**Background**

We are a start-up that grew out of a university rehabilitation laboratory. People relearning to walk after a stroke or spinal injury need many guided steps, and two therapists moving legs by hand tire within minutes. We need a lower limb rehabilitation exoskeleton with driven hips and knees on a wheeled frame. The first units go straight to pilot clinics.

**Goals**

- Fit wearers of 1.60 to 1.90 m and up to 100 kg. A thigh weighs up to 10 kg, a shank with foot 6 kg.
- Hip: 67 N m continuous, 100 deg/s, from 15 degrees back to 90 forward.
- Knee: 52 N m continuous, 170 deg/s, from straight to 100 degrees.
- Let the pelvis rise and fall 40 mm while walking, and relieve a standing wearer of 100 N.
- Lift any wearer until the feet hang 30 mm clear of the floor.
- If power fails, hold the legs. The therapist must then be able to free them and lower the wearer by hand.
- Put a stop within reach of wearer and therapist.
- Linings against the body come off for washing.

**Constraints**

- Five units a year, at a making cost of about EUR 40,000 each. Any tooling must be paid back by these units.
- Pass a clinic door 1,050 mm clear. At most 1,600 mm long and 90 kg.
- 48 V, 250 W on average, 2 hours between charges.
- Loads: 1,000 N on either foot support; 1,000 N seated weight; 500 N on an arm rest or 250 N on a handgrip; 330 N from a thigh or shin; 1,000 N forward at the pelvis.
- Indoor use on level floors, wiped daily. IEC 80601-2-78 applies.

## Design

**What the wearer's weight and legs ask**

Two cases size the machine. In the first the wearer hangs in it: 1,000 N at the hips. In the second a leg is held straight and level. The wearer's leg alone then asks 9.81 × (10 × 0.205 + 6 × 0.548) = 52 N m of the hip, and with the machine's own links I estimate 96 N m at the middle leg length, and some 10 N m more at the longest. That is above the continuous 67 N m, so it must come from the drive's peak. At the 28 degrees of a normal stride it falls to 50 N m or less.

**A frame that stays out of the stride**

The base is a U, open to the front, with its rails outside the feet. The lift could stand on two columns beside the hips, but that needs two lifts kept in step and two sets of guides. One column behind the heels needs one of each, at the price of a long lever: 1,000 N × 0.625 m = 625 N m from the wearer alone.

The column is 76.2 mm square 6061 tube with a 7.94 mm wall. It stands on a 101.6 × 76.2 mm steel member, whose 4.8 mm wall keeps the section from racking. With the carriage's weight added, I estimate 92 MPa in the member's corners.

I estimate that the longest leg's heel reaches 513 mm behind the hip in a normal stride. The contact edge on the member begins at 554 mm, which a long toe-off just reaches. The front castors touch the floor at least 268 mm ahead of the hips, even when swivelled backward, so the hanging wearer stays inside the wheelbase.

The base is S235 tube, sawn, welded and powder coated: cheap at five a year, with no fixtures beyond a welding jig.

**Lifting slowly, following quickly**

A pelvis that moves 40 mm in half a second needs 80 mm/s. A servo lift could do that, but it would be costly and would have to react to every step. A bought patient lift actuator moves at 5 mm/s and brings a safety nut and a hand release. I use that for height and put two springs between it and the carriage.

The springs give 6.2 N/mm together. Fitted 68 mm short of free length, they carry 422 N, about the weight of carriage and legs. A screw compresses them up to 22 mm more, which gives 136 N of relief through a seat sling. When the wearer is hoisted, shoulders on the spring rods land and take what the springs don't carry.

The actuator then lifts about 1.4 kN against its limit of 4.5 kN. The wearer's share on each of the four guide blocks is 1,000 × 0.695 / (2 × 0.271) = 1.3 kN; they are rated 11.4 kN.

**One drive, four times**

A linear actuator along the thigh looks cheap. On a 60 mm lever swung 52 degrees each way, though, the lever shrinks to 37 mm at the ends, and 67 N m then asks 1.8 kN at 64 mm/s, over ten times the speed of the lift actuator. I put a rotary drive on each joint axis instead.

All four share one frameless motor of 0.75 N m and a size 25 strain wave reducer. Only the ratio differs.

- Hip, 160 to 1 at 65% efficiency: 0.75 × 160 × 0.65 = 78 N m, so the reducer's rated 67 N m governs. Peak is 108 N m. 3,500 rpm gives 131 deg/s.
- Knee, 100 to 1 at 70%: 52.5 N m, 73 N m peak, 210 deg/s.

One set of turned housings for twenty drives a year serves the cost aim better than two drive sizes would.

The output runs in a crossed roller bearing, 40 × 65 × 10 mm. With 1,000 N on a foot 82 mm inboard, its equivalent load is 1,000 + 2 × 82 / 0.0525 = 4.1 kN against 10.6 kN. Eight M6 screws at 10.3 kN preload pass 8 × 10.3 × 0.15 × 15 = 185 N m by friction. An 8 mm pin at 43 mm radius forms the hard stop, sheared at 50 MPa by peak hip torque.

The 1 N m spring-applied brake sits on the motor side, where it holds 160 N m at the hip and 100 N m at the knee. A lever at the back of each drive frees it.

Arms and housings are 6061, milled or turned. The cranks are 7075, because six 2.5 mm spokes in each bend with the torque. Two of them carry the strain gauges that measure it.

**Legs that change length**

The knee arm slides between two ribs on the hip crank, which take the torque, so two M8 screws need only be slackened. This sets the thigh from 350 to 450 mm. The shank, a 44 × 15 mm bar, moves in 20 mm steps from 380 to 480 mm. Slots in the pelvis beam set the hip width.

**A foot hung from one side**

The inside of the leg must stay free, so the footplate hangs on a bent 5052 stirrup from an outside ankle bearing. With 1,000 N on a lifted foot, the stirrup sees 59 N m where it thins to 8 mm: 61 MPa against a yield of about 193. The shank bar, of 7075, takes 110 N m sideways: 82 MPa through the hole of the ankle's stop pin. Two springs on a strut hold the toe 5 degrees up.

**Shells, cases and linings**

Body shells are rolled 5052 sheet under padded liners on hook and loop tape. Driver cases, arm trays and cuff brackets are sintered PA12. A mould could never be paid back by ten cases a year, and printing allows bosses and cable openings on every side.

**Power, stops and cables**

A 500 Wh battery gives 250 W for 2 hours. Each grip carries a stop button, and a third faces the therapist. They share a two-channel safety relay with three contact edges, on the member and both carriage cheeks.

Driver boards sit just above the hip drives, so motor cables stay short. Each leg unplugs by six differently coded M12 plugs. Cables loop behind the knee for the longest thigh and behind the column for the lift.

**Building and servicing**

The welded base comes first, then column, guides, electrics box, lift and carriage. Each drive is closed on the bench, motor side last. Complete legs hang on four M6 and two dowels per side, so a leg can be swapped in the clinic. Belt, sling and cables follow.

**Against the brief**

The changes named below, first a second channel that limits the legs' speed, are still missing from the model that follows; they must be in it before release.

- Wearer size: adjustment as above, but a 1.90 m wearer's thigh, at 0.245 of height, is 466 mm: missed until the slide, which ends at 450, reaches that. Fit to be tested on people.
- Torque, speed, range: met by calculation, joint by joint. Hip 67 N m, 130 deg/s, −20 to 100 degrees; knee 52 N m, 210 deg/s, 0 to 120 degrees. The knee's torque has only 1% in hand and rests on the reducer's assumed efficiency, so it is to be tested; if it fails, a 120 to 1 reducer gives 63 N m at 175 deg/s. A level straight leg leaves the hip only 12 N m for acceleration, and almost nothing at the longest setting, so how long the motor can hold it must be worked out.
- Pelvis travel: met, 60 mm. Relief: met when standing, 136 N, but it changes by 6.2 N per mm of travel.
- Foot clearance: met, about 45 mm for the longest leg with the toe sprung up.
- Power failure: joints hold, at the hip 160 N m against some 106, and hand releases are fitted; turning the freed gears and lowering by hand are to be tested. Stops: met.
- Washing: met; liners peel off, and wraps, calf straps and belt come off with their screws. A glued insole could only be wiped, so each has four ears clamped under the foot straps, and comes off with the straps' M4 x 12 screws.
- Daily wiping: to be tested, as driver cases and motors have open vents; these need hoods if water enters.
- Door: met, 945 mm with castor pedals at their widest. Length: met, about 1,440 mm over cable loops.
- Mass: budgeted at 65 kg; the parts sum to about 79 kg. To be weighed; both are under 90.
- Supply and running time: 48 V and 2 hours by calculation, with no reserve for ageing, so a larger pack is needed; to be tested.
- Foot load: stresses met, but the foot moves an estimated 17 mm inward, because the shank is a flat bar. It must be stiffened unless the buyer, yet to be asked, accepts that.
- Seated load: calculated, at 92 MPa in the member against a yield of 235; proof test due.
- Arm rest or grip: met, at 108 and 122 MPa in the handle tube, with the arm rest loaded at its middle. At the arm rest's front end, 500 N gives 198 MPa. Wearers lean on both, and together they reach 198 + 122 = 320 MPa, past the 205 or so at which stainless 304 yields. The tube is therefore 25CrMo4, bent, then heat-treated to a yield of at least 600 MPa and zinc plated. The arm post's four M6 hold 4 × 10.3 × 0.15 × 25.5 = 158 N m by friction; both loads ask 266, so it needs dowels.
- Thigh load: about 112 MPa in the shell against 193, met. Shin: the load cell takes 1,000 N; the printed bracket is to be tested. Pelvis pull: strength to be tested. A hanging wearer's pull stays within the machine, and a standing one pulls steadily only by leaning: 1,000 N would need his weight 1,000 × 1.125 / 981 = 1.15 m ahead of his feet. With the machine's centre an estimated 0.6 m behind the front castors, the braked frame tips at 775 × 0.6 / 981 = 0.47 m, farther than the belt lets him lean. A stumble against the belt, with the castors braked, is still to be tested. As 775 × 0.6 / 1.125 = 413 N forward tips the frame, the brief's 1,000 N is missed until it is anchored or the buyer limits that load to a hanging wearer.
- IEC 80601-2-78: missed until the legs' speed is safely limited, then to be tested. With the hip far back and the knee bent, a foot can still reach the frame, so safety there rests on controller limits and contact edges. In a fault the knee can run at its drive's full 210 deg/s; the foot then moves at 3.67 × 0.57 = 2.1 m/s and crosses an edge's 20 mm in 10 ms, before relay and brake can act. A second, independent channel must limit the legs' speed near the frame, to a value set by stopping tests. Still to be worked out are its speed signals, as both encoders of a joint report to the same driver, how it knows that a foot is near the frame, and how it cuts the drives.
- Cost: not costed; the parts must be priced against EUR 40,000. The shared drive, bought lift, welded tube and absence of moulds serve it.

design.py (build123d, millimetres) builds the pieces and their assembly, and ends with product, the parts list, where each made piece names the folder of its shop programs. Its other words: bodies: what moves as one, the first standing still; joins: how the copies of a body hold; joints: a tree, each at 0 in the pose drawn; stops: copies that meet at the end of a range; loops: pins that close a linkage; couples: gears, screws, belts and cables; rolls: how it runs on the floor; springs: their two ends; cables: drawn only; order: each copy with the way it comes from, and how far; show: about six seconds of the product at work; along: threaded on before the wire is fixed; carries: the load of its use; yearly: how many are made in a year; spec: the ratings, loads, sizes and flows of such a product; drives: what moves each axis; tools: tool points with their payload. Part 1 of 6:

FILE: design.py
"""Lower limb rehabilitation exoskeleton: two legs, driven at hip and knee, on a lifting pelvis frame and a castor base."""

import math
from collections import namedtuple
from functools import cache

from build123d import *


# ---------------------------------------------------------------- Axes
HIP_Z = 900
THIGH = 390  # sets from 350 to 450
SHANK = 420  # sets from 380 to 480
KNEE_Z = HIP_Z - THIGH
ANKLE_Z = KNEE_Z - SHANK
HIP_RANGE = (-20, 100)
KNEE_RANGE = (0, 120)
ANKLE_SWING = 20  # each way
LIFT_RANGE = (-80, 220)  # from the shortest setting of the legs until the longest hangs 50 above the floor
FLOAT_RANGE = (-50, 10)  # on its springs the carriage follows the fall and rise of each step
SIDES = (-1, 1)  # the wearer's right leg, then the left

# ---------------------------------------------------------------- Metric screws
PITCH = {3: 0.5, 4: 0.7, 5: 0.8, 6: 1, 8: 1.25, 10: 1.5, 12: 1.75, 16: 1}
CORE = {3: 2.5, 4: 3.3, 5: 4.2, 6: 5, 8: 6.8, 10: 8.5, 12: 10.2}
CLEAR = {3: 3.4, 4: 4.5, 5: 5.5, 6: 6.6, 8: 9, 10: 11}
COUNTERBORE = {5: (9.5, 5.5), 6: (11, 6.5), 8: (15, 8.5)}
CAP_HEAD = {3: (5.5, 2.5), 4: (7, 3), 5: (8.5, 4), 6: (10, 5), 8: (13, 6), 10: (16, 8)}  # ISO 4762: head, key
BUTTON_HEAD = {3: (5.7, 1.65, 2), 4: (7.6, 2.2, 2.5), 5: (9.5, 2.75, 3), 8: (14, 4.4, 5), 10: (17.5, 5.5, 6)}  # ISO 7380: head, height, key
SUNK_HEAD, SUNK = {4: (8.96, 2.5), 5: (11.2, 3)}, 0.1  # ISO 10642: head, key; and how far it lies under the face
NUT_FLATS = {5: 8, 8: 13, 10: 16}
LARGE_WASHER = {4: (4.3, 12, 1), 5: (5.3, 15, 1), 8: (8.4, 24, 2), 10: (10.5, 30, 2.5)}  # ISO 7093
PENNY_WASHER = {4: (4.3, 16, 1.2), 5: (5.3, 20, 1.2)}
LEAD_IN = 0.5
HAND_EDGE = 0.35  # chamfer on raw cut edges that a hand meets
PLAY = 0.04  # off the diameter of each spigot
TIGHT = 0.02  # off the diameter of each seat for a pin
K5 = 0.006  # on the diameter of each ground journal in a rolling bearing
NIP = 0.02  # by which the gear housing squeezes the output bearing's split ring
BOND = 0.02  # on the diameter of each seat for a bonded bearing ring
INSERT_L = {3: 6}  # heat-set inserts in the printed pieces
BUSH_BORE, BUSH_OD, BUSH_L, BUSH_FLANGE, BUSH_T = 16, 18, 12, 24, 1  # plastic bushes of the float and the ankle struts
Coil = namedtuple("Coil", "wire outer coils free fitted")

# ---------------------------------------------------------------- Cables and their strain relief bushings
Bushing = namedtuple("Bushing", "cord hole flats panel head head_t length")
BUSHING = {"sensor": Bushing(3.8, 8, 7.3, 1.6, 11, 4.8, 12), "encoder": Bushing(5, 10, 9, 2, 13, 5.6, 14),
           "motor": Bushing(6.8, 12, 10.8, 2.4, 15, 6.4, 16), "trunk": Bushing(9.2, 15.9, 14.3, 3.2, 18.9, 8, 20)}
TRUNK_D, MOTOR_CABLE_D, ENCODER_CABLE_D, SENSOR_D = 9, 6.5, 5, 3.8
SMALL_CLIP_D, CLIP_T = 4, 1.2
TIE_AT, TIE_W, TIE_T, TIE_TAIL = (282, 50, 660), 3.6, 1.2, 45  # a tie bundles each knee's two cables

# ---------------------------------------------------------------- Base
CASTOR_D, CASTOR_W, CASTOR_H, CASTOR_TRAIL, CASTOR_STEM = 75, 32, 100, 30, 25
CASTOR_Y = (-298, 625)
CASTOR_HUB = CASTOR_W + 4
BOSS_D, BOSS_H, STEM_HOLE = 31.75, 22, 13
RAIL_W, RAIL_H, RAIL_WALL, TUBE_R = 38.1, 76.2, 1.8, 6
RAIL_X, RAIL_FRONT, RAIL_L = 391, -330, 1010
RAIL_Y = RAIL_FRONT + RAIL_L / 2
RAIL_CAP_T = 1.9
BASE_Z = CASTOR_H + BOSS_H + RAIL_H / 2
BASE_TOP = BASE_Z + RAIL_H / 2
MEMBER_W, MEMBER_L = 101.6, 2 * RAIL_X - RAIL_W
MEMBER_WALL, MEMBER_R = 4.8, 9.5  # a heavy wall keeps the section square under the column's moment
PAD_W, PAD_L, PAD_T = 90, 100, 12.7  # it reaches to the member's side walls
OUTRIGGER_W, OUTRIGGER_WALL, OUTRIGGER_R, OUTRIGGER_L = 25.4, 1.6, 3, 230  # two carry the electrics box behind the member
EDGE_H, EDGE_W, EDGE_R, BASE_EDGE_L = 20, 15, 5, 360  # contact edges stop the drives before a foot meets the member or a cheek

# ---------------------------------------------------------------- Column and lift
COLUMN_W, COLUMN_WALL, COLUMN_R, COLUMN_L = 76.2, 7.94, 12.7, 1130  # the carriage's bridge never rises past its top
COLUMN_Y = 625  # member and carriage stand behind the heel of the longest leg at toe-off, 554 from the hip
COLUMN_Z = BASE_TOP + PAD_T
COLUMN_FRONT, COLUMN_REAR = COLUMN_Y - COLUMN_W / 2, COLUMN_Y + COLUMN_W / 2
FOOT_W, FOOT_H, FOOT_CORNER, FOOT_BOLTS, FOOT_ACCESS = 60.1, 110, 4, 36, 20
FOOT_SCREW_Z = (45, 95)
GUIDE_Z, GUIDE_L, GUIDE_PITCH, GUIDE_N = 810, 700, 60, 12  # size 15 profile rail
GUIDE_W, GUIDE_SINK, GUIDE_SEAT_W, GUIDE_SEAT_DEPTH = 15, 5.3, 15.05, 1.5  # the seat's walls take the carriage's moment
GUIDE_X = COLUMN_W / 2 - GUIDE_SEAT_DEPTH
BLOCK_L, BLOCK_H, BLOCK_BOLTS, OVERRUN = 61.4, 24, (30, 38), 4  # the actuator's end switches stop the blocks short of the rails' stops
BLOCK_Z = [GUIDE_Z + way * ((GUIDE_L - BLOCK_L) / 2 - OVERRUN) - lift - give for way, lift, give in zip((-1, 1), LIFT_RANGE, FLOAT_RANGE)]
LIFT_STOP_Y, LIFT_STOP_Z = -16, [GUIDE_Z + way * (GUIDE_L + CAP_HEAD[8][0]) / 2 for way in (-1, 1)]  # no window of the cheeks passes over them
JACK_Z, JACK_SHUT, JACK_PIN, JACK_EYE = 360, 470, 10, 28  # lower pin and closed length of the lift actuator, behind the column
JACK_GEAR, JACK_NUT, JACK_MOTOR = (18, 63), 40, 46  # from the lower pin to the gearbox's faces; the nut's length; from the rod to the motor
JACK_TOP = JACK_Z + JACK_SHUT - LIFT_RANGE[0]
CLEVIS_REACH, CLEVIS_NOSE, CLEVIS_BASE, CLEVIS_GAP, CLEVIS_LUG = 32, 13, 16, JACK_EYE + 1, 11
CLEVIS_ENDS, CLEVIS_SCREWS = (-36, 14), (-26, 0)  # along the actuator from its pin
JACK_Y = COLUMN_REAR + CLEVIS_REACH

# ---------------------------------------------------------------- Float: the carriage stands on two springs on the actuator's crosshead
FLOAT_SPRING = Coil(4, 40, 18, 236, 168)  # 6.2 N/mm the pair; as fitted they carry the carriage and both legs
FLOAT_PITCH, FLOAT_ROD_D, FLOAT_SLIDE_D = 76, 25.4, BUSH_BORE - 0.1
CROSSHEAD_L, CROSSHEAD_T, CROSSHEAD_R, ROD_THREAD = 116, 24, 7, 18
SPRING_PLATE_W, SPRING_PLATE_T, RELIEF_SCREW_L = 42, 9.53, 55  # the screw drives the plate down by up to 22; the seat sling then takes 135 N more of the wearer's weight
FLOAT_SEAT = JACK_TOP + CROSSHEAD_T / 2
FLOAT_TOP = FLOAT_SEAT + FLOAT_SPRING.fitted
BRIDGE_Z, BRIDGE_W, BRIDGE_T, BRIDGE_SCREWS = FLOAT_TOP + 12, 50, 19, (-16, 16)
FLOAT_FOOT = JACK_TOP - CROSSHEAD_T / 2 - FLOAT_RANGE[1]
FLOAT_SHOULDER, FLOAT_ROD_L = FLOAT_SEAT + BUSH_T - FLOAT_RANGE[0] - FLOAT_FOOT, BRIDGE_Z - FLOAT_FOOT
FLOAT_ROD = [(0, 0), (FLOAT_SLIDE_D, 0, LEAD_IN), (FLOAT_SLIDE_D, FLOAT_SHOULDER), (FLOAT_ROD_D, FLOAT_SHOULDER, LEAD_IN), (FLOAT_ROD_D, FLOAT_ROD_L, LEAD_IN), (0, FLOAT_ROD_L)]
FLOAT_SENSOR = (20, 20, 20)

# ---------------------------------------------------------------- Carriage and pelvis
PELVIS_Z = 1045
SIDE_ARM_W, SIDE_ARM_H, SIDE_ARM_FRONT = 25, 60, -30
BEAM_Y, BEAM_T, BEAM_H, BEAM_L, BEAM_CHANNEL = 200, 20, 80, 520, 3
BEAM_SLOT, BEAM_CLIP_X = 50, 130  # the slots set the hip width
SIDE_ARM_REAR = BEAM_Y + BEAM_CHANNEL
BOLT_SQUARE = 36  # four M6 for each hip arm and each post
CHEEK_T, CHEEK_X = 12.7, GUIDE_X + BLOCK_H
CARRIAGE_FRONT, CARRIAGE_REAR, CARRIAGE_BOTTOM, CARRIAGE_TOP = 580, 731, 595, 1124
CHEEK_OUTLINE = [(CARRIAGE_FRONT, CARRIAGE_BOTTOM), (655, CARRIAGE_BOTTOM), (655, 955), (CARRIAGE_REAR, 1010), (CARRIAGE_REAR, CARRIAGE_TOP), (600, CARRIAGE_TOP),
                 (BEAM_Y + BEAM_T, PELVIS_Z + BEAM_H / 2), (BEAM_Y + BEAM_T, PELVIS_Z - BEAM_H / 2), (CARRIAGE_FRONT, 760)]
CHEEK_WINDOWS = [[(262, 1013), (590, 790), (590, 1093), (262, 1059)], [(632, 985), (706, 1035), (706, 1093), (632, 1093)]]
CHEEK_SCREWS, CHEEK_CLIP = (-20, 0, 20), (620, 760)
CHEEK_EDGE_Y, CHEEK_EDGE_LAP = (300, 640), 10  # a contact edge follows the cheek's slope, front and foot
APRON_T, APRON_H, APRON_SCREWS = 1.9, 160, 120
STATION_PLATE_T, STATION_PLATE_H, STATION_PLATE_SCREWS = 4.76, 110, 70
STATION_AT, STATION_BOLTS, FLOAT_SENSOR_AT = 16, ((-20, -27), (20, 27)), -38  # the therapist's stop button and the float's sensor, from the plate's middle
BACK_T, BACK_WING, BACK_SCREWS, STEM_T = 4.76, 22, 84, 20
HIP_DOWEL, HIP_DOWELS, HIP_DOWEL_Z = (6, 16), 44, -5  # two dowels pass the hip's torque from the hip arm to the side arm

# ---------------------------------------------------------------- Drive: z runs outward from the inner face of the crank's bar, x up the leg
HIP_X = 170
RING_D, CRANK_T, LINK_W, LINK_BLEND, LINK_END_R = 104, 12, 44, 20, 6
CRANK_HEAD_T, CRANK_HEAD_L, RIB_W, RIB_H = 7, 85, 6, 12  # a thicker head and two ribs stiffen each crank sideways
ARM_Z, ARM_T = 13, 17
ARM_TOP = ARM_Z + ARM_T
KNEE_X = HIP_X + CRANK_T - ARM_Z
SEAL_D, SEAL_OD, SEAL_W = 45, 52, 4
BEARING_D, BEARING_OD, BEARING_W, BEARING_Z = 40, 65, 10, 17.5
BEARING_TOP = BEARING_Z + BEARING_W
SHIM_T = 0.2  # a shim on each ring is chosen to suit the ring's width
SHIM_TOP = BEARING_TOP + SHIM_T
GEAR_BORE = 55
ARM_PCD, ARM_SCREWS, ARM_CLOCK = 84, 6, 30
STOP_R, STOP_PIN, STOP_PIN_L, STOP_GROOVE, STOP_DEPTH = 43, 8, 24, 8.2, 7
PILOT_D, PILOT_L, HUB_PCD, HUB_HOLES, HUB_RECESS = 16, 6, 30, 8, (42, 6.5)
DOWEL_D, DOWEL_L, DOWEL_OUT, DOWEL_PCD, DOWEL_EDGE = 3, 12, 5, 33, 0.3
CUP_DOWEL_L, CUP_SLOT, CUP_SLOT_DEPTH = 10, 1, 5.5  # the pilot alone centres the flexspline; its dowels pass torque in radial slots of the output shaft
HUB_SCREWS = list(PolarLocations(HUB_PCD / 2, HUB_HOLES))
HUB_DOWELS = list(PolarLocations(DOWEL_PCD / 2, 2, 180 / HUB_HOLES))
CUP_DOWELS = [Rot(0, 0, 90) * place for place in HUB_DOWELS]
SPOKES, SPOKE_W, SPOKE_R, SPOKE_FILLET = 6, 2.5, (24, 37), 3
GAUGE, GAUGE_R, GAUGES = (4, 4, 0.3), 29, 4  # on both flanks of the two spokes across the leg, at mid-depth: 1 mV/V at 67 N m, and the foot's load cancels
WIRE_R, WIRE_GROOVE, WIRE_DEPTH, TAB_RECESS = 41, 4, 1.5, 16  # the gauges' wires and solder tabs lie under the crank's face, sealed with silicone
AMPLIFIER, AMPLIFIER_AT, AMPLIFIER_SOCKET, AMPLIFIER_PORT = (24, 20, 20), -77, (6, 5), (6, 16)  # its sockets look forward and back, over the ribs
RATIOS = {"Hip": 160, "Knee": 100}
SPLINE_OD, SPLINE_W, SPLINE_PCD, SPLINE_SCREWS, SPLINE_Z = 85, 10, 75, 12, 55  # strain wave cup set, size 25
CUP_PD, CUP_DEPTH, CUP_BOSS, CUP_BORE, CUP_FLOOR = 63.5, 21.8, 40, 20, 5.3
CUP_Z = SPLINE_Z - CUP_DEPTH
CUP_ROOM, CUP_CORNER = CUP_PD + 2, 4.25  # the housing stays 1 clear of the cup
CLAMP_RING_T = 3.04
WAVE_HUB_D, WAVE_L, WAVE_BORE = 25.1, 15.2, 11
SCALE_OD, SCALE_W, SCALE_Z, READER_W, READER_TOP = 52, 3, BEARING_TOP + 1, 12, 35
GEAR_TOP, FLANGE_T, FLANGE_PCD, FLANGE_SCREWS = 61, 5, 96, 6
MOTOR_D, MOTOR_TOP, NECK_D, NECK_TOP, CAP_D, CAP_WALL, CAP_END = 88, 97, 82, 115, 78, 2, 3
VENTS, VENT_Z, VENT_L, VENT_W, VENT_R = 12, 84, 21, 10, 3.5
ADAPTER_D, ADAPTER_Z, ADAPTER_TOP, ADAPTER_BOSS, ADAPTER_RECESS = 83, 69.5, 72, 33, 27
ADAPTER_SCREWS = list(PolarLocations(38, 3, 180 / VENTS))  # between the vents, and between the heads of the spline's screws
SMALL_SEAL_OD, SMALL_SEAL_W, SMALL_SEAL_Z = 21, 3, 71
FRONT_BEARING, FRONT_BEARING_Z = (15, 24, 5), 74.5  # 6802; it locates the rotor
REAR_BEARING, REAR_BEARING_Z, REAR_FLOAT = (10, 19, 5), 97, 0.3  # 6800; it is bonded where it finds its place
STATOR_OD, STATOR_BORE, STACK, STATOR_Z = 70, 51, 10, 79  # frameless motor 70 x 10
ROTOR_BORE, ROTOR_L, ROTOR_Z = 40, STACK + 4, STATOR_Z - 2
DRUM_Z, DRUM_HOLE, DRUM_PCD, DRUM_HOLES = 81, 8, 27, 6
BRAKE_Z, BRAKE_D, BRAKE_L, BRAKE_FLANGE, BRAKE_PCD, BRAKE_BORE, BRAKE_GAP = 104, 56, 31, 2, 48, 8, 0.15
RELEASE_Z, RELEASE_R, RELEASE_SWING, ROCKER, ROCKER_BACK = 122, 32.5, 12, (8, 6.6), 12  # the brake's hand release; its lever stands out behind the cap
RELEASE_SLOT = (9, 7.5)  # the cap stays 1.2 clear of the lever all through its swing
WAVE_KEY, BRAKE_KEY = (4, 10, 2.5, 63), (2, 8, 1.2, 111)  # DIN 6885 A: width, length, depth in the shaft, middle
SHAFT_END, MAGNET_D, MAGNET_H, MAGNET_EDGE, MAGNET_Z = 136, 6, 3, 0.3, 134
POST_R, LONG_POST, SHORT_POST, BOARD_T = 32.5, 35, 6, 1.6
ENCODER_Z = BRAKE_Z + LONG_POST
CAP_Z, CAP_FLOOR = NECK_TOP - 2, ENCODER_Z + BOARD_T + SHORT_POST
LEAD_HOLE, LEAD_R, LEAD_ANGLE = 6, 30.5, -35
LEAD_PLUG, LEAD_PLUG_R, LEAD_NOSE = (11, 5.5, 11), 31.5, 6  # each half of the connector for motor and brake; it passes the cap's cable hole
CAP_PORT_Z, CAP_PORT_R, CAP_PORT_ANGLES = 139.5, 38.4, {"motor": -16, "encoder": 16}  # the cables come in above the brake
THREE = dict(count=3, start_angle=90)  # brake screws, standoffs and cap screws lie on the same three rays

OUTPUT_SHAFT = [(0, BEARING_Z - PILOT_L), (PILOT_D - PLAY, BEARING_Z - PILOT_L, LEAD_IN), (PILOT_D - PLAY, BEARING_Z), (BEARING_D + K5, BEARING_Z, LEAD_IN), (BEARING_D + K5, SHIM_TOP),
                (SEAL_D, SHIM_TOP), (SEAL_D, CUP_Z - 1, LEAD_IN), (CUP_BOSS, CUP_Z - 1), (CUP_BOSS, CUP_Z), (CUP_BORE - PLAY, CUP_Z), (CUP_BORE - PLAY, CUP_Z + 4, LEAD_IN), (0, CUP_Z + 4)]
ARM_BORE = [(0, ARM_Z), (SEAL_OD + 2 * LEAD_IN, ARM_Z), (SEAL_OD, ARM_Z + LEAD_IN), (SEAL_OD, ARM_Z + SEAL_W), (GEAR_BORE, ARM_Z + SEAL_W), (GEAR_BORE, BEARING_Z),
            (BEARING_OD, BEARING_Z), (BEARING_OD, ARM_TOP - LEAD_IN), (BEARING_OD + 2 * LEAD_IN, ARM_TOP), (0, ARM_TOP)]
GEAR_HOUSING = [(GEAR_BORE, SHIM_TOP - NIP), (BEARING_OD - PLAY, SHIM_TOP - NIP, LEAD_IN), (BEARING_OD - PLAY, ARM_TOP), (RING_D, ARM_TOP, 1), (RING_D, GEAR_TOP, LEAD_IN),
                (SPLINE_OD, GEAR_TOP, LEAD_IN), (SPLINE_OD, SPLINE_Z), (CUP_ROOM, SPLINE_Z, 0.3), (CUP_ROOM, CUP_Z - 1 + CUP_CORNER), (CUP_ROOM - 2 * CUP_CORNER, CUP_Z - 1), (GEAR_BORE, CUP_Z - 1)]
ADAPTER = [(ADAPTER_RECESS, ADAPTER_Z), (ADAPTER_D - PLAY, ADAPTER_Z), (ADAPTER_D - PLAY, ADAPTER_TOP, LEAD_IN), (ADAPTER_BOSS, ADAPTER_TOP), (ADAPTER_BOSS, FRONT_BEARING_Z + FRONT_BEARING[2], LEAD_IN),
           (FRONT_BEARING[1] + BOND, FRONT_BEARING_Z + FRONT_BEARING[2], LEAD_IN), (FRONT_BEARING[1] + BOND, FRONT_BEARING_Z), (SMALL_SEAL_OD, FRONT_BEARING_Z, 0.3), (SMALL_SEAL_OD, SMALL_SEAL_Z),
           (ADAPTER_RECESS, SMALL_SEAL_Z)]
MOTOR_HOUSING = [(SPLINE_OD + PLAY, GEAR_TOP, LEAD_IN), (RING_D, GEAR_TOP, LEAD_IN), (RING_D, GEAR_TOP + FLANGE_T, LEAD_IN), (MOTOR_D, GEAR_TOP + FLANGE_T), (MOTOR_D, MOTOR_TOP, 1), (NECK_D, MOTOR_TOP),
                 (NECK_D, NECK_TOP, LEAD_IN), (CAP_D, NECK_TOP, LEAD_IN), (CAP_D, CAP_Z), (CAP_D - 2 * CAP_WALL, CAP_Z), (CAP_D - 2 * CAP_WALL, BRAKE_Z), (16, BRAKE_Z), (16, REAR_BEARING_Z + REAR_BEARING[2] + REAR_FLOAT),
                 (REAR_BEARING[1] + BOND, REAR_BEARING_Z + REAR_BEARING[2] + REAR_FLOAT), (REAR_BEARING[1] + BOND, REAR_BEARING_Z, LEAD_IN), (STATOR_OD - 2, REAR_BEARING_Z), (STATOR_OD - 2, STATOR_Z + STACK),
                 (STATOR_OD + 0.05, STATOR_Z + STACK), (STATOR_OD + 0.05, ADAPTER_TOP, 0.3), (ADAPTER_D, ADAPTER_TOP), (ADAPTER_D, SPLINE_Z + SPLINE_W + 0.5, 0.3), (SPLINE_OD + PLAY, SPLINE_Z + SPLINE_W + 0.5)]
ROTOR_SHAFT = [(0, SPLINE_Z + 0.2), (WAVE_BORE - 0.01, SPLINE_Z + 0.2, 0.3), (WAVE_BORE - 0.01, SPLINE_Z + WAVE_L), (FRONT_BEARING[0] + K5, SPLINE_Z + WAVE_L, LEAD_IN), (FRONT_BEARING[0] + K5, FRONT_BEARING_Z + FRONT_BEARING[2]),
               (17.5, FRONT_BEARING_Z + FRONT_BEARING[2]), (17.5, DRUM_Z), (ROTOR_BORE - 0.03, DRUM_Z, LEAD_IN), (ROTOR_BORE - 0.03, ROTOR_Z + ROTOR_L), (ROTOR_BORE + 3, ROTOR_Z + ROTOR_L),
               (ROTOR_BORE + 3, ROTOR_Z + ROTOR_L + 2, 0.3), (12.5, ROTOR_Z + ROTOR_L + 2), (12.5, REAR_BEARING_Z), (REAR_BEARING[0] + K5, REAR_BEARING_Z), (REAR_BEARING[0] + K5, REAR_BEARING_Z + REAR_BEARING[2] + 1, 0.3),
               (BRAKE_BORE - 0.01, REAR_BEARING_Z + REAR_BEARING[2] + 1), (BRAKE_BORE - 0.01, SHAFT_END, 0.3), (0, SHAFT_END)]
CAP = [(CAP_D - 2 * CAP_WALL, CAP_Z), (CAP_D - PLAY, CAP_Z, LEAD_IN), (CAP_D - PLAY, CAP_FLOOR + CAP_END, 1.5), (0, CAP_FLOOR + CAP_END), (0, CAP_FLOOR), (CAP_D - 2 * CAP_WALL, CAP_FLOOR)]
CASTOR_BOSS = [(0, 0), (BOSS_D, 0, LEAD_IN), (BOSS_D, BOSS_H, LEAD_IN), (0, BOSS_H)]

# ---------------------------------------------------------------- Links
HIP_ARM_W = 60
SIDE_ARM_X = HIP_X + ARM_TOP
HIP_ARM_L = PELVIS_Z - HIP_Z + SIDE_ARM_H / 2
THIGH_BAR, THIGH_TRAVEL, THIGH_CHANNEL, LINK_STEP = 255, 100, LINK_W + 0.1, 20  # the knee arm slides between the hip crank's ribs, which take the drives' torque
THIGH_SCREWS = (205, 245)  # below the hip axis
ARM_CLIP_AT = 78
SHANK_SCREWS, SPACER_SCREW, KNEE_CRANK_L = (168, 188), 138, 198  # below the knee axis
SPACER_AT, SPACER_L, SPACER_W, SPACER_T, SPACER_LIP = 163, 70, 50, 32, 3
BAR_T, BAR_L, BAR_FIRST, BAR_HOLES, BAR_CLIP_AT = 15, 322, 192, 7, 150
BAR_X = KNEE_X + CRANK_T + SPACER_T

# ---------------------------------------------------------------- Ankle and foot; z runs outward from the shank bar's inner face
ANKLE_BEARING, ANKLE_BEARING_Z = (20, 47, 20.6), 2.5  # 3204; its two rows carry the foot's overhang
ANKLE_BEARING_TOP = ANKLE_BEARING_Z + ANKLE_BEARING[2]
EYE_D, EYE_T, EYE_LIP, ANKLE_GAP = 62, 23, 41, 1.5
RETAINER_T, RETAINER_PCD = 1.52, 54.5
ANKLE_STOP_R, ANKLE_STOP_L, ANKLE_STOP_OUT, ANKLE_SLOT = 37, 20, 8, 13
STIRRUP_T, STIRRUP_W, STIRRUP_R, STIRRUP_TOP, STIRRUP_TOE, STIRRUP_EAR, EAR_HOLE = 12.7, 90, 25.4, 142, 72, 26, 8.2
STIRRUP_SOLE, STIRRUP_STEP, STIRRUP_STEP_R = 8, 169, 3  # it is milled thinner under the footplate
STIRRUP_X = BAR_X - ANKLE_GAP
PIN_FLANGE_D, PIN_FLANGE_T, PIN_PCD, PIN_SHOULDER, FOUR = 48, 5, 38, 25, dict(count=4, start_angle=45)
PIN_Z, PIN_END = -ANKLE_GAP - STIRRUP_T - PIN_FLANGE_T, ANKLE_BEARING_TOP - 0.5
ANKLE_PIN = [(0, PIN_Z), (PIN_FLANGE_D, PIN_Z, LEAD_IN), (PIN_FLANGE_D, PIN_Z + PIN_FLANGE_T, LEAD_IN), (PIN_SHOULDER - PLAY, PIN_Z + PIN_FLANGE_T), (PIN_SHOULDER - PLAY, ANKLE_BEARING_Z, 0.3),
             (ANKLE_BEARING[0] + K5, ANKLE_BEARING_Z), (ANKLE_BEARING[0] + K5, PIN_END, LEAD_IN), (0, PIN_END)]
# A strut behind the bar has a spring under its lug that lifts the toe, and one over it: 1.4 N m a degree, at rest with the toe 5 degrees up
ANKLE_SPRING, HEEL_SPRING = Coil(4, 25, 11.5, 97.5, 80.5), Coil(3.5, 25, 10, 84, 67)
STRUT_Y, STRUT_Z, STRUT_D, STRUT_FOOT, BALL_W = 45, 12.5, BUSH_BORE - 0.3, 30, 12  # the rod leans 1.3 degrees in its bush
BALL_SPACER, JAM_NUT = ANKLE_GAP + STRUT_Z - BALL_W / 2, 4
LUG_L, LUG_W, LUG_FOOT, LUG_T, LUG_REACH, LUG_SCREWS = 46, 26, 7, 12, 37, 32
LUG_AT = STRUT_FOOT + ANKLE_SPRING.fitted + BUSH_T + LUG_T / 2
STRUT_L = LUG_AT + LUG_T / 2 + HEEL_SPRING.fitted - STRUT_FOOT
STRUT_ROD = [(0, 0), (STRUT_D, 0, LEAD_IN), (STRUT_D, STRUT_L, LEAD_IN), (0, STRUT_L)]
SOLE_X, SOLE_W, SOLE_T, SOLE_TOE, SOLE_HEEL, TREAD_T = 110, 110, 6.35, -205, 62, 12
SOLE_BOLTS, SOLE_EAR, HEEL_W, HEEL_H, HEEL_R = (50, 60), 21, 50, 30, 10
TOE_TREAD, HEEL_TREAD = (-122, 152), (54, 14)  # middle and length
WEBBING_T, TAPE_T = 2, 2  # hook and loop tape closes each strap
FootStrap = namedtuple("FootStrap", "y width height radius")
INSTEP, TOE, FOOT_LAP = FootStrap(-67, 38, 96, 48), FootStrap(-145, 25, 62, 45), 50
PULL_TAB = [(4, 60), 16]  # the instep strap's end stands off
STRAP_SCREW_X = SOLE_W / 2 + 13
FILM_D, FILM_Y = 18, (40, -130)
INSOLE_W, INSOLE_T, LEAD_X, LEAD_Y, LEAD_SLIT = 98, 3, 30, (-4, -16), 2.5  # the film sensors' leads lie in slits of the insole

# ---------------------------------------------------------------- Cuffs and belt
WRAP_Z, WRAP_W, WRAP_D, WRAP_R, WRAP_H, WRAP_T = 695, 160, 196, 70, 120, 4
WRAP_STRAP_W, WRAP_STRAP_Z, CUFF_LAP = 38, 40, 70
THIGH_SHELL_T, THIGH_SHELL_H, THIGH_SHELL_SCREWS, THIGH_WING = 4.76, 80, 20, 30  # each shell lies inside its wrap or strap
SHELL_SPACER_H, SHELL_SPACER_T = 36, 6.35
PADDING_T, PADDING_LAP = 5, 5  # a liner covers each shell and its screws, and stands over its edges
LINER_TAPE_W = 16  # each liner hangs on two strips of hook and loop tape, and peels off for washing
WRAP_X = HIP_X - SHELL_SPACER_T + WRAP_T - WRAP_W / 2
CUFF_Z, CUFF_H, CUFF_W, CUFF_FRONT, CUFF_BACK, CUFF_WALL, CUFF_SLOT = 352, 66, 120, -93, -70, 8, 70
CUFF_SCREW_X, CUFF_SCREWS, CUFF_FOOT_T, CUFF_ARM_H, SLEEVE_D = 197, (40, 18), 28, 58, 8
CUFF_FOOT_Y = -SPACER_W / 2 - CUFF_FOOT_T
CUFF_ARM = [(156, CUFF_FRONT), (172, CUFF_FRONT), (198, CUFF_FOOT_Y), (236, CUFF_FOOT_Y), (236, -SPACER_W / 2), (172, -SPACER_W / 2), (172, -56), (160, CUFF_BACK), (156, CUFF_BACK)]
CALF_X, CALF_FRONT, CALF_W, CALF_D, CALF_R, CALF_T, CALF_H, CALF_TAPE_W = 106, -69, 122, 138, 44, 4, 76, 50
SHIN_SHELL_T, SHIN_SHELL_H, SHIN_WING = 3.42, 60, 55
CELL_D, CELL_L, CELL_SCREWS, CELL_PINS, CELL_PIN = 32, 16, 16, 20, (5, 10)  # two pins in the bracket's slot keep the pad from turning
SHIN_INSET = CALF_T + TAPE_T
SHIN_Y = CALF_FRONT + SHIN_INSET
CELL_Y = SHIN_Y - CELL_L
CELL_LEAD_Y = CELL_Y + 5
BELT_Z, BELT_W, BELT_D, BELT_R, BELT_H, BELT_T, BELT_END_R = 1125, 306, 240, 100, 110, 5, 40
BELT_STRAP_W, BELT_TAPE_W, BELT_LAP, KEEPER_W, KEEPER_H, KEEPER_ANGLE = 64, 50, 40, 14, 76, 22
BELT_CLAMP_L, BELT_SCREWS = 84, (60, 36)  # a plate clamps the strap's whole width to the back support
BACK_Y = BELT_D / 2 + WEBBING_T
STEM_OUTLINE = [(BACK_Y + BACK_T, 132), (BACK_Y + BACK_T, 28), (170, -SIDE_ARM_H / 2), (SIDE_ARM_REAR, -SIDE_ARM_H / 2), (SIDE_ARM_REAR, SIDE_ARM_H / 2), (186, SIDE_ARM_H / 2), (148, 132)]
BINDING_W, BINDING_T = 8, 1  # the tape round the pad's edges is drawn on the outer face only
STAY_TOP, STAY_W, LOWER_STAY_TOP, LOWER_STAY_W, STAY_FOLD = 1143, 38, 1113, 25, 4
THIGH_BAND, BELT_BAND = [(w + 2 * WEBBING_T, d + 2 * WEBBING_T, r + WEBBING_T) for w, d, r in ((WRAP_W, WRAP_D, WRAP_R), (BELT_W, BELT_D, BELT_R))]

# ---------------------------------------------------------------- Seat sling: through it the float and the lift carry the wearer's pelvis
SLING_AT, SLING_LEAN = (46, -18), 18  # its screws in the side arms
SLING_W, SLING_DROP, SLING_R, SLING_FOLD, SLING_TAIL = 38, 225, 100, 3, 85  # the tails set its height
SEAT_W, SEAT_WING = 90, 35
BUCKLE, BUCKLE_AT, BUCKLE_T, BUCKLE_TAB, BUCKLE_BITE = (40, 46, 20), -44, 3, 22, 0.3
BUCKLE_BAR = (-30, 8)  # top and thickness
SLING_FLAT = SIDE_ARM_X - BUCKLE_T - WEBBING_T - SLING_R

# ---------------------------------------------------------------- Arm rests and driver cases
HANDLE_X, HANDLE_Z, HANDLE_D, HANDLE_WALL, HANDLE_R = 300, 1055, 22.225, 3, 45  # takes a bicycle grip
HANDLE_REAR, GRIP_Y, GRIP_TOP, GRIP_L, GRIP_D, GRIP_BORE = 112, -320, 1210, 105, 30, 21.6
BUTTON_H, BUTTON_SEAT, BUTTON_BLOCK = 30, 10, 25  # a stop button caps each grip
HANDLE_TOP = GRIP_TOP + BUTTON_SEAT
POST_Y, POST_L, POST_SLIT, POST_SCREW, POST_SCREWS, POST_HOLE = 82, 52, 2, 21, 28, 22
POST_BORE = (HANDLE_X - SIDE_ARM_X - SIDE_ARM_W, HANDLE_Z - PELVIS_Z)
POST_OUTLINE = [(0, -SIDE_ARM_H / 2), (20, -SIDE_ARM_H / 2), (58, -10), (106, -10), (106, SIDE_ARM_H / 2), (0, SIDE_ARM_H / 2)]
TRAY_Y, TRAY_L, TRAY_Z, TRAY_R, TRAY_T, TRAY_ANGLE, TRAY_KEEL, TRAY_SCREWS, TRAY_CHEEK = -110, 280, 1124, 38, 4, 58, 30, 100, 8
LINER_ANGLE, TRAY_TAPES = 78, 220
CASE_W, CASE_BOTTOM, CASE_TOP, CASE_WALL, CASE_R = 53, -62, 35, 3, 6
CASE_FRONT, CASE_REAR, CASE_SCREWS = -104, 50, ((-20, 6), (40, 6))
CASE_X, CASE_Y, CASE_MID = SIDE_ARM_X + SIDE_ARM_W, (CASE_FRONT + CASE_REAR) / 2, (CASE_BOTTOM + CASE_TOP) / 2
CASE_L, CASE_H, CASE_VENTS = CASE_REAR - CASE_FRONT, CASE_TOP - CASE_BOTTOM, 12
LID_BOLTS = (CASE_L - 2 * CASE_R, CASE_H - 2 * CASE_R)
DRIVER_L, DRIVER_H, DRIVER_BOLTS, DRIVER_X, DRIVER_Y, DRIVER_Z, DRIVER_POST = 100, 58, (92, 48), 7, -22, -29, 20
JUNCTION_SIZE, JUNCTION_BOLTS, JUNCTION_AT = (100, 26), 92, (10, -16, 16)  # the trunk, both drivers, the stop button and the lamp plug into this board
JUNCTION_PLUGS = {"power": (36, 6.5), "bus": (12, 7.5), "trunk power": (24, 0), "trunk": (1, 0), "lamp": (-30, 0), "stop": (-37, 0)}  # the first two are pairs, one for each driver
PORT_X, PORT_Z = (16, 41), {"motor": -38, "encoder": -13, "sensor": 12}  # M12 sockets of the knee driver and the hip driver
SOCKET_NOSE, SOCKET_TAIL, PLUG_L = 10, 13, 46
REAR_PORTS = {"trunk": (16, -46), "sensor": (34, -46)}  # the trunk, and the stop button's cable, which is as thick as a sensor's
LAMP_AT, PANEL_HOLE, PANEL_DEPTH = (24, -30), 16.2, 16
TERMINAL_BLOCK = (38, 18, 16)

# ---------------------------------------------------------------- Electrics box
BOX_X, BOX_FRONT, BOX_W, BOX_D, BOX_H, BOX_T, BOX_R = 186, 810, 256, 130, 242, 1.9, 2  # the longest leg reaches back 805, and the carriage stays 160 away; the sheet is stiff enough to be tumbled
BOX_REAR, BOX_Z, BOX_BEND = BOX_FRONT + BOX_D, BASE_Z + OUTRIGGER_W / 2, BOX_T + BOX_R
BOX_LIP, BOX_SCREW_IN, BOX_SCREW_Z = 24, 15, (40, 200)
BATTERY, BATTERY_Y, BATTERY_BOLTS, BATTERY_EAR = (200, 76, 110), BOX_FRONT + 45, (214, 40), 4
RIVET_NUT_D, RIVET_NUT_HEAD, RIVET_NUT_L, RIVET_NUT_THREAD = 7, (10, 1), 14.5, 5.5
CONTROLLER_AT, CONTROLLER_SIZE, CONTROLLER_BOLTS, CLINCH_D, CLINCH_L = (-65, 62), (100, 70), (92, 62), 4.2, 8
Unit = namedtuple("Unit", "x z width height depth")
CONVERTER, CONTACTOR, RELAY = Unit(82, 62, 74, 74, 32), Unit(-5, 158, 46, 60, 60), Unit(45, 175, 22.5, 99, 100)
CHOPPER, FUSES, PRECHARGE = Unit(92, 160, 40, 70, 36), Unit(-65, 150, 44, 56, 34), Unit(22, 62, 40, 70, 30)
UNITS = (CONVERTER, CONTACTOR, RELAY, CHOPPER, FUSES, PRECHARGE)
BREAKER_AT, RESET_AT, CHARGE_AT, ANTENNA_AT = (-5, 215), (92, 218), (-105, 135), (-105, 170)
OUTLETS = {"trunk": [(-105, 210), (-80, 210)], "encoder": [(-58, 210), (-41, 210), (-6, 18)]}  # by thickness: the trunks; the cables of the lift, the stop station and the base edge

UP = (Align.CENTER, Align.CENTER, Align.MIN)
DOWN = (Align.CENTER, Align.CENTER, Align.MAX)
X, Y, Z = Vector(1, 0, 0), Vector(0, 1, 0), Vector(0, 0, 1)


# ================================================================ Features
def facing(point, way, along=None):
    """A place on a face whose z points out of the work."""
    return Location(Plane(origin=point, x_dir=along or (Z if abs(Vector(way).X) > 0.9 else X), z_dir=way))


def drilled(d, depth):
    Cylinder(d / 2, depth, align=DOWN, mode=Mode.SUBTRACT)


def tapped(m, depth):
    """A blind thread, with its core hole three pitches deeper."""
    drilled(m, depth)
    drilled(CORE[m], depth + 3 * PITCH[m])


def counterbored(m, depth):
    drilled(CLEAR[m], depth)
    drilled(*COUNTERBORE[m])


def countersunk(m, depth):
    rim, bore = SUNK_HEAD[m][0] / 2 + SUNK, CLEAR[m] / 2
    drilled(CLEAR[m], depth)
    Cone(bore, rim, rim - bore, align=DOWN, mode=Mode.SUBTRACT)


def seat(d, depth):
    """A bore with a lead-in."""
    drilled(d, depth)
    Cone(d / 2, d / 2 + LEAD_IN, LEAD_IN, align=DOWN, mode=Mode.SUBTRACT)


def corners(profile):
    """(radius, z) of a profile that is given as (diameter, z) or (diameter, z, chamfer)."""
    points, out = [Vector(p[0] / 2, p[1]) for p in profile], []
    for k, (here, given) in enumerate(zip(points, profile)):
        neighbours = (points[k - 1], points[(k + 1) % len(points)])
        out += [here + (p - here).normalized() * given[2] for p in neighbours] if len(given) > 2 else [here]
    return [(p.X, p.Y) for p in out]


def half_section(profile):
    with BuildSketch(Plane.XZ) as section:
        with BuildLine():
            Polyline(*corners(profile), close=True)
        make_face()
    return section.sketch


def bent(legs, t, start=(0, 0), heading=0):
    """Edge view of a strip t thick. Legs are straight lengths and (inner radius, angle); its underside begins at start."""
    here = Vector(*start)
    left = lambda a: Y.rotate(Axis.Z, a)
    with BuildSketch() as edge:
        with BuildLine():
            Line(here, here + left(heading) * t)
            for leg in legs:
                if isinstance(leg, tuple):
                    radius, angle = leg
                    reach = radius + t if angle > 0 else -radius
                    centre = here + left(heading) * reach
                    for r in (reach, reach - t):
                        ThreePointArc(*[centre - left(heading + angle * k / 2) * r for k in range(3)])
                    heading += angle
                    here = centre - left(heading) * reach
                else:
                    step = left(heading - 90) * leg
                    for lift in (0, t):
                        Line(here + left(heading) * lift, here + step + left(heading) * lift)
                    here += step
            Line(here, here + left(heading) * t)
        make_face()
    return edge.sketch


def open_band(width, depth, radius, t, slit):
    """Plan of a pad that goes once round, and opens at the front."""
    across, along, corner = width - 2 * radius, depth - 2 * radius, (radius - t, 90)
    return bent([(across - slit) / 2, corner, along, corner, across, corner, along, corner, (across - slit) / 2], t, (slit / 2, -depth / 2))


def lapped_band(width, depth, radius, t, lap):
    """Plan of a strap whose end laps over its start at the front, and lap degrees round the next corner."""
    across, along, corner, rise = width - 2 * radius, depth - 2 * radius, (radius - t, 90), t + TAPE_T
    return bent([across, corner, along, corner, across, corner, along + rise, corner, across, (radius + TAPE_T, lap), t], t, (-across / 2, -depth / 2))


def lap_tape(width, depth, radius, lap, height):
    """The hook and loop tape in such a lap."""
    across = width - 2 * radius
    with BuildPart() as tape:
        extrude(bent([across, (radius, lap)], TAPE_T, (-across / 2, -depth / 2 - TAPE_T)), amount=height / 2, both=True)
    return tape.part


def link_outline(width, length, d=RING_D):
    """A joint's ring with a bar along x, to either side."""
    with BuildSketch() as outline:
        Circle(d / 2)
        with Locations((length / 2, 0)):
            Rectangle(abs(length), width)
        fillet(outline.vertices().filter_by(lambda v: abs(v.X - length) < 0.01), LINK_END_R)
        fillet(outline.vertices().filter_by(lambda v: abs(abs(v.Y) - width / 2) < 0.01 and abs(v.X) < d / 2), LINK_BLEND)
    return outline.sketch


def arc_slot(radius, sweep, width):
    """A curved slot that lies evenly about the x axis."""
    with BuildSketch() as slot:
        SlotArc(CenterArc((0, 0), radius, -sweep / 2, sweep, mode=Mode.PRIVATE), width)
    return slot.sketch


def double_d(d, flats):
    """A round hole with two flats, which keep a bushing from turning."""
    with BuildSketch() as hole:
        Circle(d / 2)
        Rectangle(d + 1, flats, mode=Mode.INTERSECT)
    return hole.sketch


def bushing_hole(place, kind, depth):
    extrude(place * double_d(BUSHING[kind].hole, BUSHING[kind].flats), amount=depth, dir=-place.z_axis.direction, mode=Mode.SUBTRACT)


def cap_port(kind):
    return Rot(0, 0, CAP_PORT_ANGLES[kind]) * facing((0, -CAP_PORT_R, CAP_PORT_Z), -Y, Z)


def thigh_curve(inset, t):
    """Plan of a layer that lies inset inside the wrap's outer face, beside and behind the thigh."""
    radius = WRAP_R - inset - t
    return bent([WRAP_D - 2 * WRAP_R, (radius, 90), WRAP_W - 2 * WRAP_R, (radius, THIGH_WING), 2], t, (WRAP_W / 2 - inset, WRAP_R - WRAP_D / 2), 90)


def shin_curve(inset, t):
    """Half the plan of a layer that lies inset behind the calf strap's front."""
    return bent([CALF_W / 2 - CALF_R, (CALF_R - inset - t, SHIN_WING), 2], t, (0, inset))


def back_curve(inset, t):
    """Half the plan of a layer that lies inset inside the belt pad's outer face, behind the wearer."""
    return bent([BELT_W / 2 - BELT_R, (BELT_R - inset - t, -BACK_WING), 2], t, (0, BELT_D / 2 - inset - t))


def tray_curve(inset, t, angle):
    """Half the section of a layer that lies inset over the arm tray's trough."""
    return bent([2, (TRAY_R - inset - t, angle), 2], t, (0, TRAY_Z - HANDLE_Z - TRAY_R + inset))


def liner_tape(curve, mirrored=True):
    """A strip of hook and loop tape under a liner."""
    with BuildPart() as tape:
        extrude(curve, amount=LINER_TAPE_W / 2, both=True)
        if mirrored:
            mirror(about=Plane.YZ)
    return tape.part


def tube_section(width, height, wall, radius):
    with BuildSketch() as section:
        RectangleRounded(width, height, radius)
        RectangleRounded(width - 2 * wall, height - 2 * wall, radius - wall, mode=Mode.SUBTRACT)
    return section.sketch


# ================================================================ Base and column
def make_base_rail():
    with BuildPart() as rail:
        extrude(Plane.XZ * tube_section(RAIL_W, RAIL_H, RAIL_WALL, TUBE_R), amount=RAIL_L / 2, both=True)
        with Locations(*[facing((0, y - RAIL_Y, -RAIL_H / 2), -Z) for y in CASTOR_Y]):
            drilled(STEM_HOLE, RAIL_WALL)  # clears the castor's stem and vents the tube
    return rail.part


def make_rail_cap():
    with BuildPart() as cap:
        with BuildSketch():
            RectangleRounded(RAIL_W, RAIL_H, TUBE_R)
        extrude(amount=RAIL_CAP_T)
    return cap.part


def make_rear_member():
    with BuildPart() as member:
        extrude(Plane.YZ * tube_section(MEMBER_W, RAIL_H, MEMBER_WALL, MEMBER_R), amount=MEMBER_L / 2, both=True)
        for way, d in ((Z, CLEAR[10]), (-Z, FOOT_ACCESS)):  # the column's screws go in from below
            with Locations(facing(way * RAIL_H / 2, way)), GridLocations(FOOT_BOLTS, FOOT_BOLTS, 2, 2):
                drilled(d, MEMBER_WALL)
    return member.part


def make_outrigger():
    """It begins on the member's rear face, y = 0."""
    with BuildPart() as tube:
        extrude(Plane.XZ * tube_section(OUTRIGGER_W, OUTRIGGER_W, OUTRIGGER_WALL, OUTRIGGER_R), amount=OUTRIGGER_L, dir=Y)
        with Locations((0, BATTERY_Y - COLUMN_Y - MEMBER_W / 2, OUTRIGGER_W / 2)), GridLocations(0, BATTERY_BOLTS[1], 1, 2):
            drilled(RIVET_NUT_D, OUTRIGGER_WALL)
    return tube.part


def make_column_pad():
    with BuildPart() as pad:
        with BuildSketch():
            RectangleRounded(PAD_W, PAD_L, 6)
            with GridLocations(FOOT_BOLTS, FOOT_BOLTS, 2, 2):
                Circle(CLEAR[10] / 2, mode=Mode.SUBTRACT)
        extrude(amount=PAD_T)
    return pad.part


def make_castor_boss():
    with BuildPart() as boss:
        revolve(half_section(CASTOR_BOSS), Axis.Z)
        with Locations((0, 0, BOSS_H)):
            drilled(12, BOSS_H)
    return boss.part


def make_column_foot():
    with BuildPart() as foot:
        Box(FOOT_W, FOOT_W, FOOT_H, align=UP)
        chamfer(foot.edges().filter_by(Axis.Z), FOOT_CORNER)
        with Locations(facing((0, 0, 0), -Z)), GridLocations(FOOT_BOLTS, FOOT_BOLTS, 2, 2):
            tapped(10, 23)
        with Locations(*[facing((0, -FOOT_W / 2, z), -Y) for z in FOOT_SCREW_Z]):
            tapped(8, 14)
    return foot.part

def make_column():
    with BuildPart() as column:
        extrude(tube_section(COLUMN_W, COLUMN_W, COLUMN_WALL, COLUMN_R), amount=COLUMN_L)
        for s in SIDES:
            with Locations(facing((s * COLUMN_W / 2, 0, GUIDE_Z - COLUMN_Z), s * X)) as side:
                with GridLocations(GUIDE_PITCH, 0, GUIDE_N, 1):
                    drilled(4, COLUMN_WALL)
            with BuildSketch(side.locations[0]):  # the rail's seat
                SlotCenterToCenter(GUIDE_L, GUIDE_SEAT_W)
            extrude(amount=-GUIDE_SEAT_DEPTH, mode=Mode.SUBTRACT)
            with Locations(*[facing((s * COLUMN_W / 2, LIFT_STOP_Y, z - COLUMN_Z), s * X) for z in LIFT_STOP_Z]):
                drilled(8, COLUMN_WALL)
        with Locations(*[facing((0, -COLUMN_W / 2, z), -Y) for z in FOOT_SCREW_Z]):
            drilled(CLEAR[8], COLUMN_WALL)
        with Locations(*[facing((0, COLUMN_W / 2, JACK_Z + z - COLUMN_Z), Y) for z in CLEVIS_SCREWS]):
            drilled(8, COLUMN_WALL)
    return column.part


def make_clevis():
    """Its base lies on z = 0, its pin runs along y."""
    with BuildPart() as clevis:
        with Locations((sum(CLEVIS_ENDS) / 2, 0, 0)):
            Box(CLEVIS_ENDS[1] - CLEVIS_ENDS[0], CLEVIS_GAP + 2 * CLEVIS_LUG, CLEVIS_REACH + CLEVIS_NOSE, align=UP)
        fillet(clevis.edges().filter_by(Axis.Z), 2)
        with Locations((0, 0, CLEVIS_BASE)):
            Box(100, CLEVIS_GAP, CLEVIS_REACH, align=UP, mode=Mode.SUBTRACT)
        with Locations(*[(x, 0, CLEVIS_BASE) for x in CLEVIS_SCREWS]):
            counterbored(8, CLEVIS_BASE)
        pin_holes(Z * CLEVIS_REACH)
    return clevis.part


def pin_holes(at):
    """The actuator's shoulder screw passes one lug and screws into the other."""
    for way, d in ((-Y, JACK_PIN + 0.1), (Y, 8)):
        with Locations(facing(way * (CLEVIS_GAP / 2 + CLEVIS_LUG) + at, way)):
            drilled(d, CLEVIS_LUG)


# ================================================================ Float
def make_crosshead():
    """Its pin runs along y through the origin."""
    with BuildPart() as head:
        with BuildSketch():
            RectangleRounded(CROSSHEAD_L, CLEVIS_GAP + 2 * CLEVIS_LUG, 15)
            RectangleRounded(CLEVIS_GAP, CLEVIS_GAP, CROSSHEAD_R, mode=Mode.SUBTRACT)
        extrude(amount=CROSSHEAD_T / 2, both=True)
        with Locations((0, 0, CROSSHEAD_T / 2)), GridLocations(FLOAT_PITCH, 0, 2, 1):
            seat(BUSH_OD, CROSSHEAD_T)
        pin_holes(Vector())
    return head.part


def tie_rod(profile):
    """A turned rod with an M8 thread in each end."""
    with BuildPart() as rod:
        revolve(half_section(profile), Axis.Z)
        with Locations(facing((0, 0, 0), -Z), Pos(0, 0, profile[-1][1])):
            tapped(8, ROD_THREAD)
    return rod.part


def make_float_rod():
    """It hangs from the bridge. Its shoulder lands on the crosshead's bush when the wearer is lifted."""
    return tie_rod(FLOAT_ROD)


def make_spring_plate():
    with BuildPart() as plate:
        with BuildSketch():
            SlotCenterToCenter(FLOAT_PITCH, SPRING_PLATE_W)
            with GridLocations(FLOAT_PITCH, 0, 2, 1):
                Circle(FLOAT_ROD_D / 2 + 0.3, mode=Mode.SUBTRACT)
        extrude(amount=SPRING_PLATE_T)
    return plate.part


def coil_spring(coil):
    return ring(coil.outer - 2 * coil.wire, coil.outer, coil.fitted)


def make_float_spring():
    return coil_spring(FLOAT_SPRING)


# ================================================================ Carriage and pelvis
def make_carriage_cheek():
    """Drawn flat: x to the rear, y up."""
    with BuildPart() as cheek:
        with BuildSketch() as outline:
            Polygon(*CHEEK_OUTLINE, align=None)
            fillet(outline.vertices().filter_by(lambda v: v.X > CARRIAGE_FRONT + 1), 6)
        extrude(amount=CHEEK_T)
        with BuildSketch() as windows:
            for points in CHEEK_WINDOWS:
                Polygon(*points, align=None)
            fillet(windows.vertices(), 15)
        extrude(amount=CHEEK_T, mode=Mode.SUBTRACT)
        with Locations(*[(COLUMN_Y, z, CHEEK_T) for z in BLOCK_Z]), GridLocations(*BLOCK_BOLTS[::-1], 2, 2):
            drilled(CLEAR[5], CHEEK_T)
        with Locations(*[(JACK_Y + y, BRIDGE_Z + BRIDGE_T / 2, CHEEK_T) for y in BRIDGE_SCREWS]):
            drilled(CLEAR[6], CHEEK_T)
        with Locations((*CHEEK_CLIP, CHEEK_T)):
            drilled(4, CHEEK_T)
        with Locations(*[facing((BEAM_Y + BEAM_T, PELVIS_Z + z, CHEEK_T / 2), -X) for z in CHEEK_SCREWS]):
            tapped(6, 17)
        for way in (-1, 1):
            with Locations(facing((CARRIAGE_FRONT, CARRIAGE_BOTTOM + (APRON_H + way * APRON_SCREWS) / 2, CHEEK_T / 2), -X),
                           facing((CARRIAGE_REAR, CARRIAGE_TOP - (STATION_PLATE_H + way * STATION_PLATE_SCREWS) / 2, CHEEK_T / 2), X)):
                tapped(4, 11)
    return cheek.part


def make_carriage_bridge():
    """It lies level over the actuator."""
    with BuildPart() as bridge:
        Box(2 * CHEEK_X, BRIDGE_W, BRIDGE_T, align=UP)
        with Locations((0, 0, BRIDGE_T)):
            drilled(10, BRIDGE_T)
            with GridLocations(FLOAT_PITCH, 0, 2, 1):
                drilled(CLEAR[8], BRIDGE_T)
        with Locations(*[facing((s * CHEEK_X, y, BRIDGE_T / 2), s * X) for s in SIDES for y in BRIDGE_SCREWS]):
            tapped(6, 15)
    return bridge.part


def cheek_plate(height, screws, t):
    """A plate across the edges of both cheeks."""
    with BuildPart() as plate:
        with BuildSketch():
            RectangleRounded(2 * (CHEEK_X + CHEEK_T), height, 3)
            with GridLocations(2 * CHEEK_X + CHEEK_T, screws, 2, 2):
                Circle(CLEAR[4] / 2, mode=Mode.SUBTRACT)
        extrude(amount=t)
    return plate.part


def make_carriage_apron():
    return cheek_plate(APRON_H, APRON_SCREWS, APRON_T)


def make_station_plate():
    with BuildPart() as plate:
        add(cheek_plate(STATION_PLATE_H, STATION_PLATE_SCREWS, STATION_PLATE_T))
        with Locations(*[(x, STATION_AT + y, STATION_PLATE_T) for x, y in STATION_BOLTS], (0, FLOAT_SENSOR_AT, STATION_PLATE_T)):
            drilled(4, STATION_PLATE_T)
    return plate.part
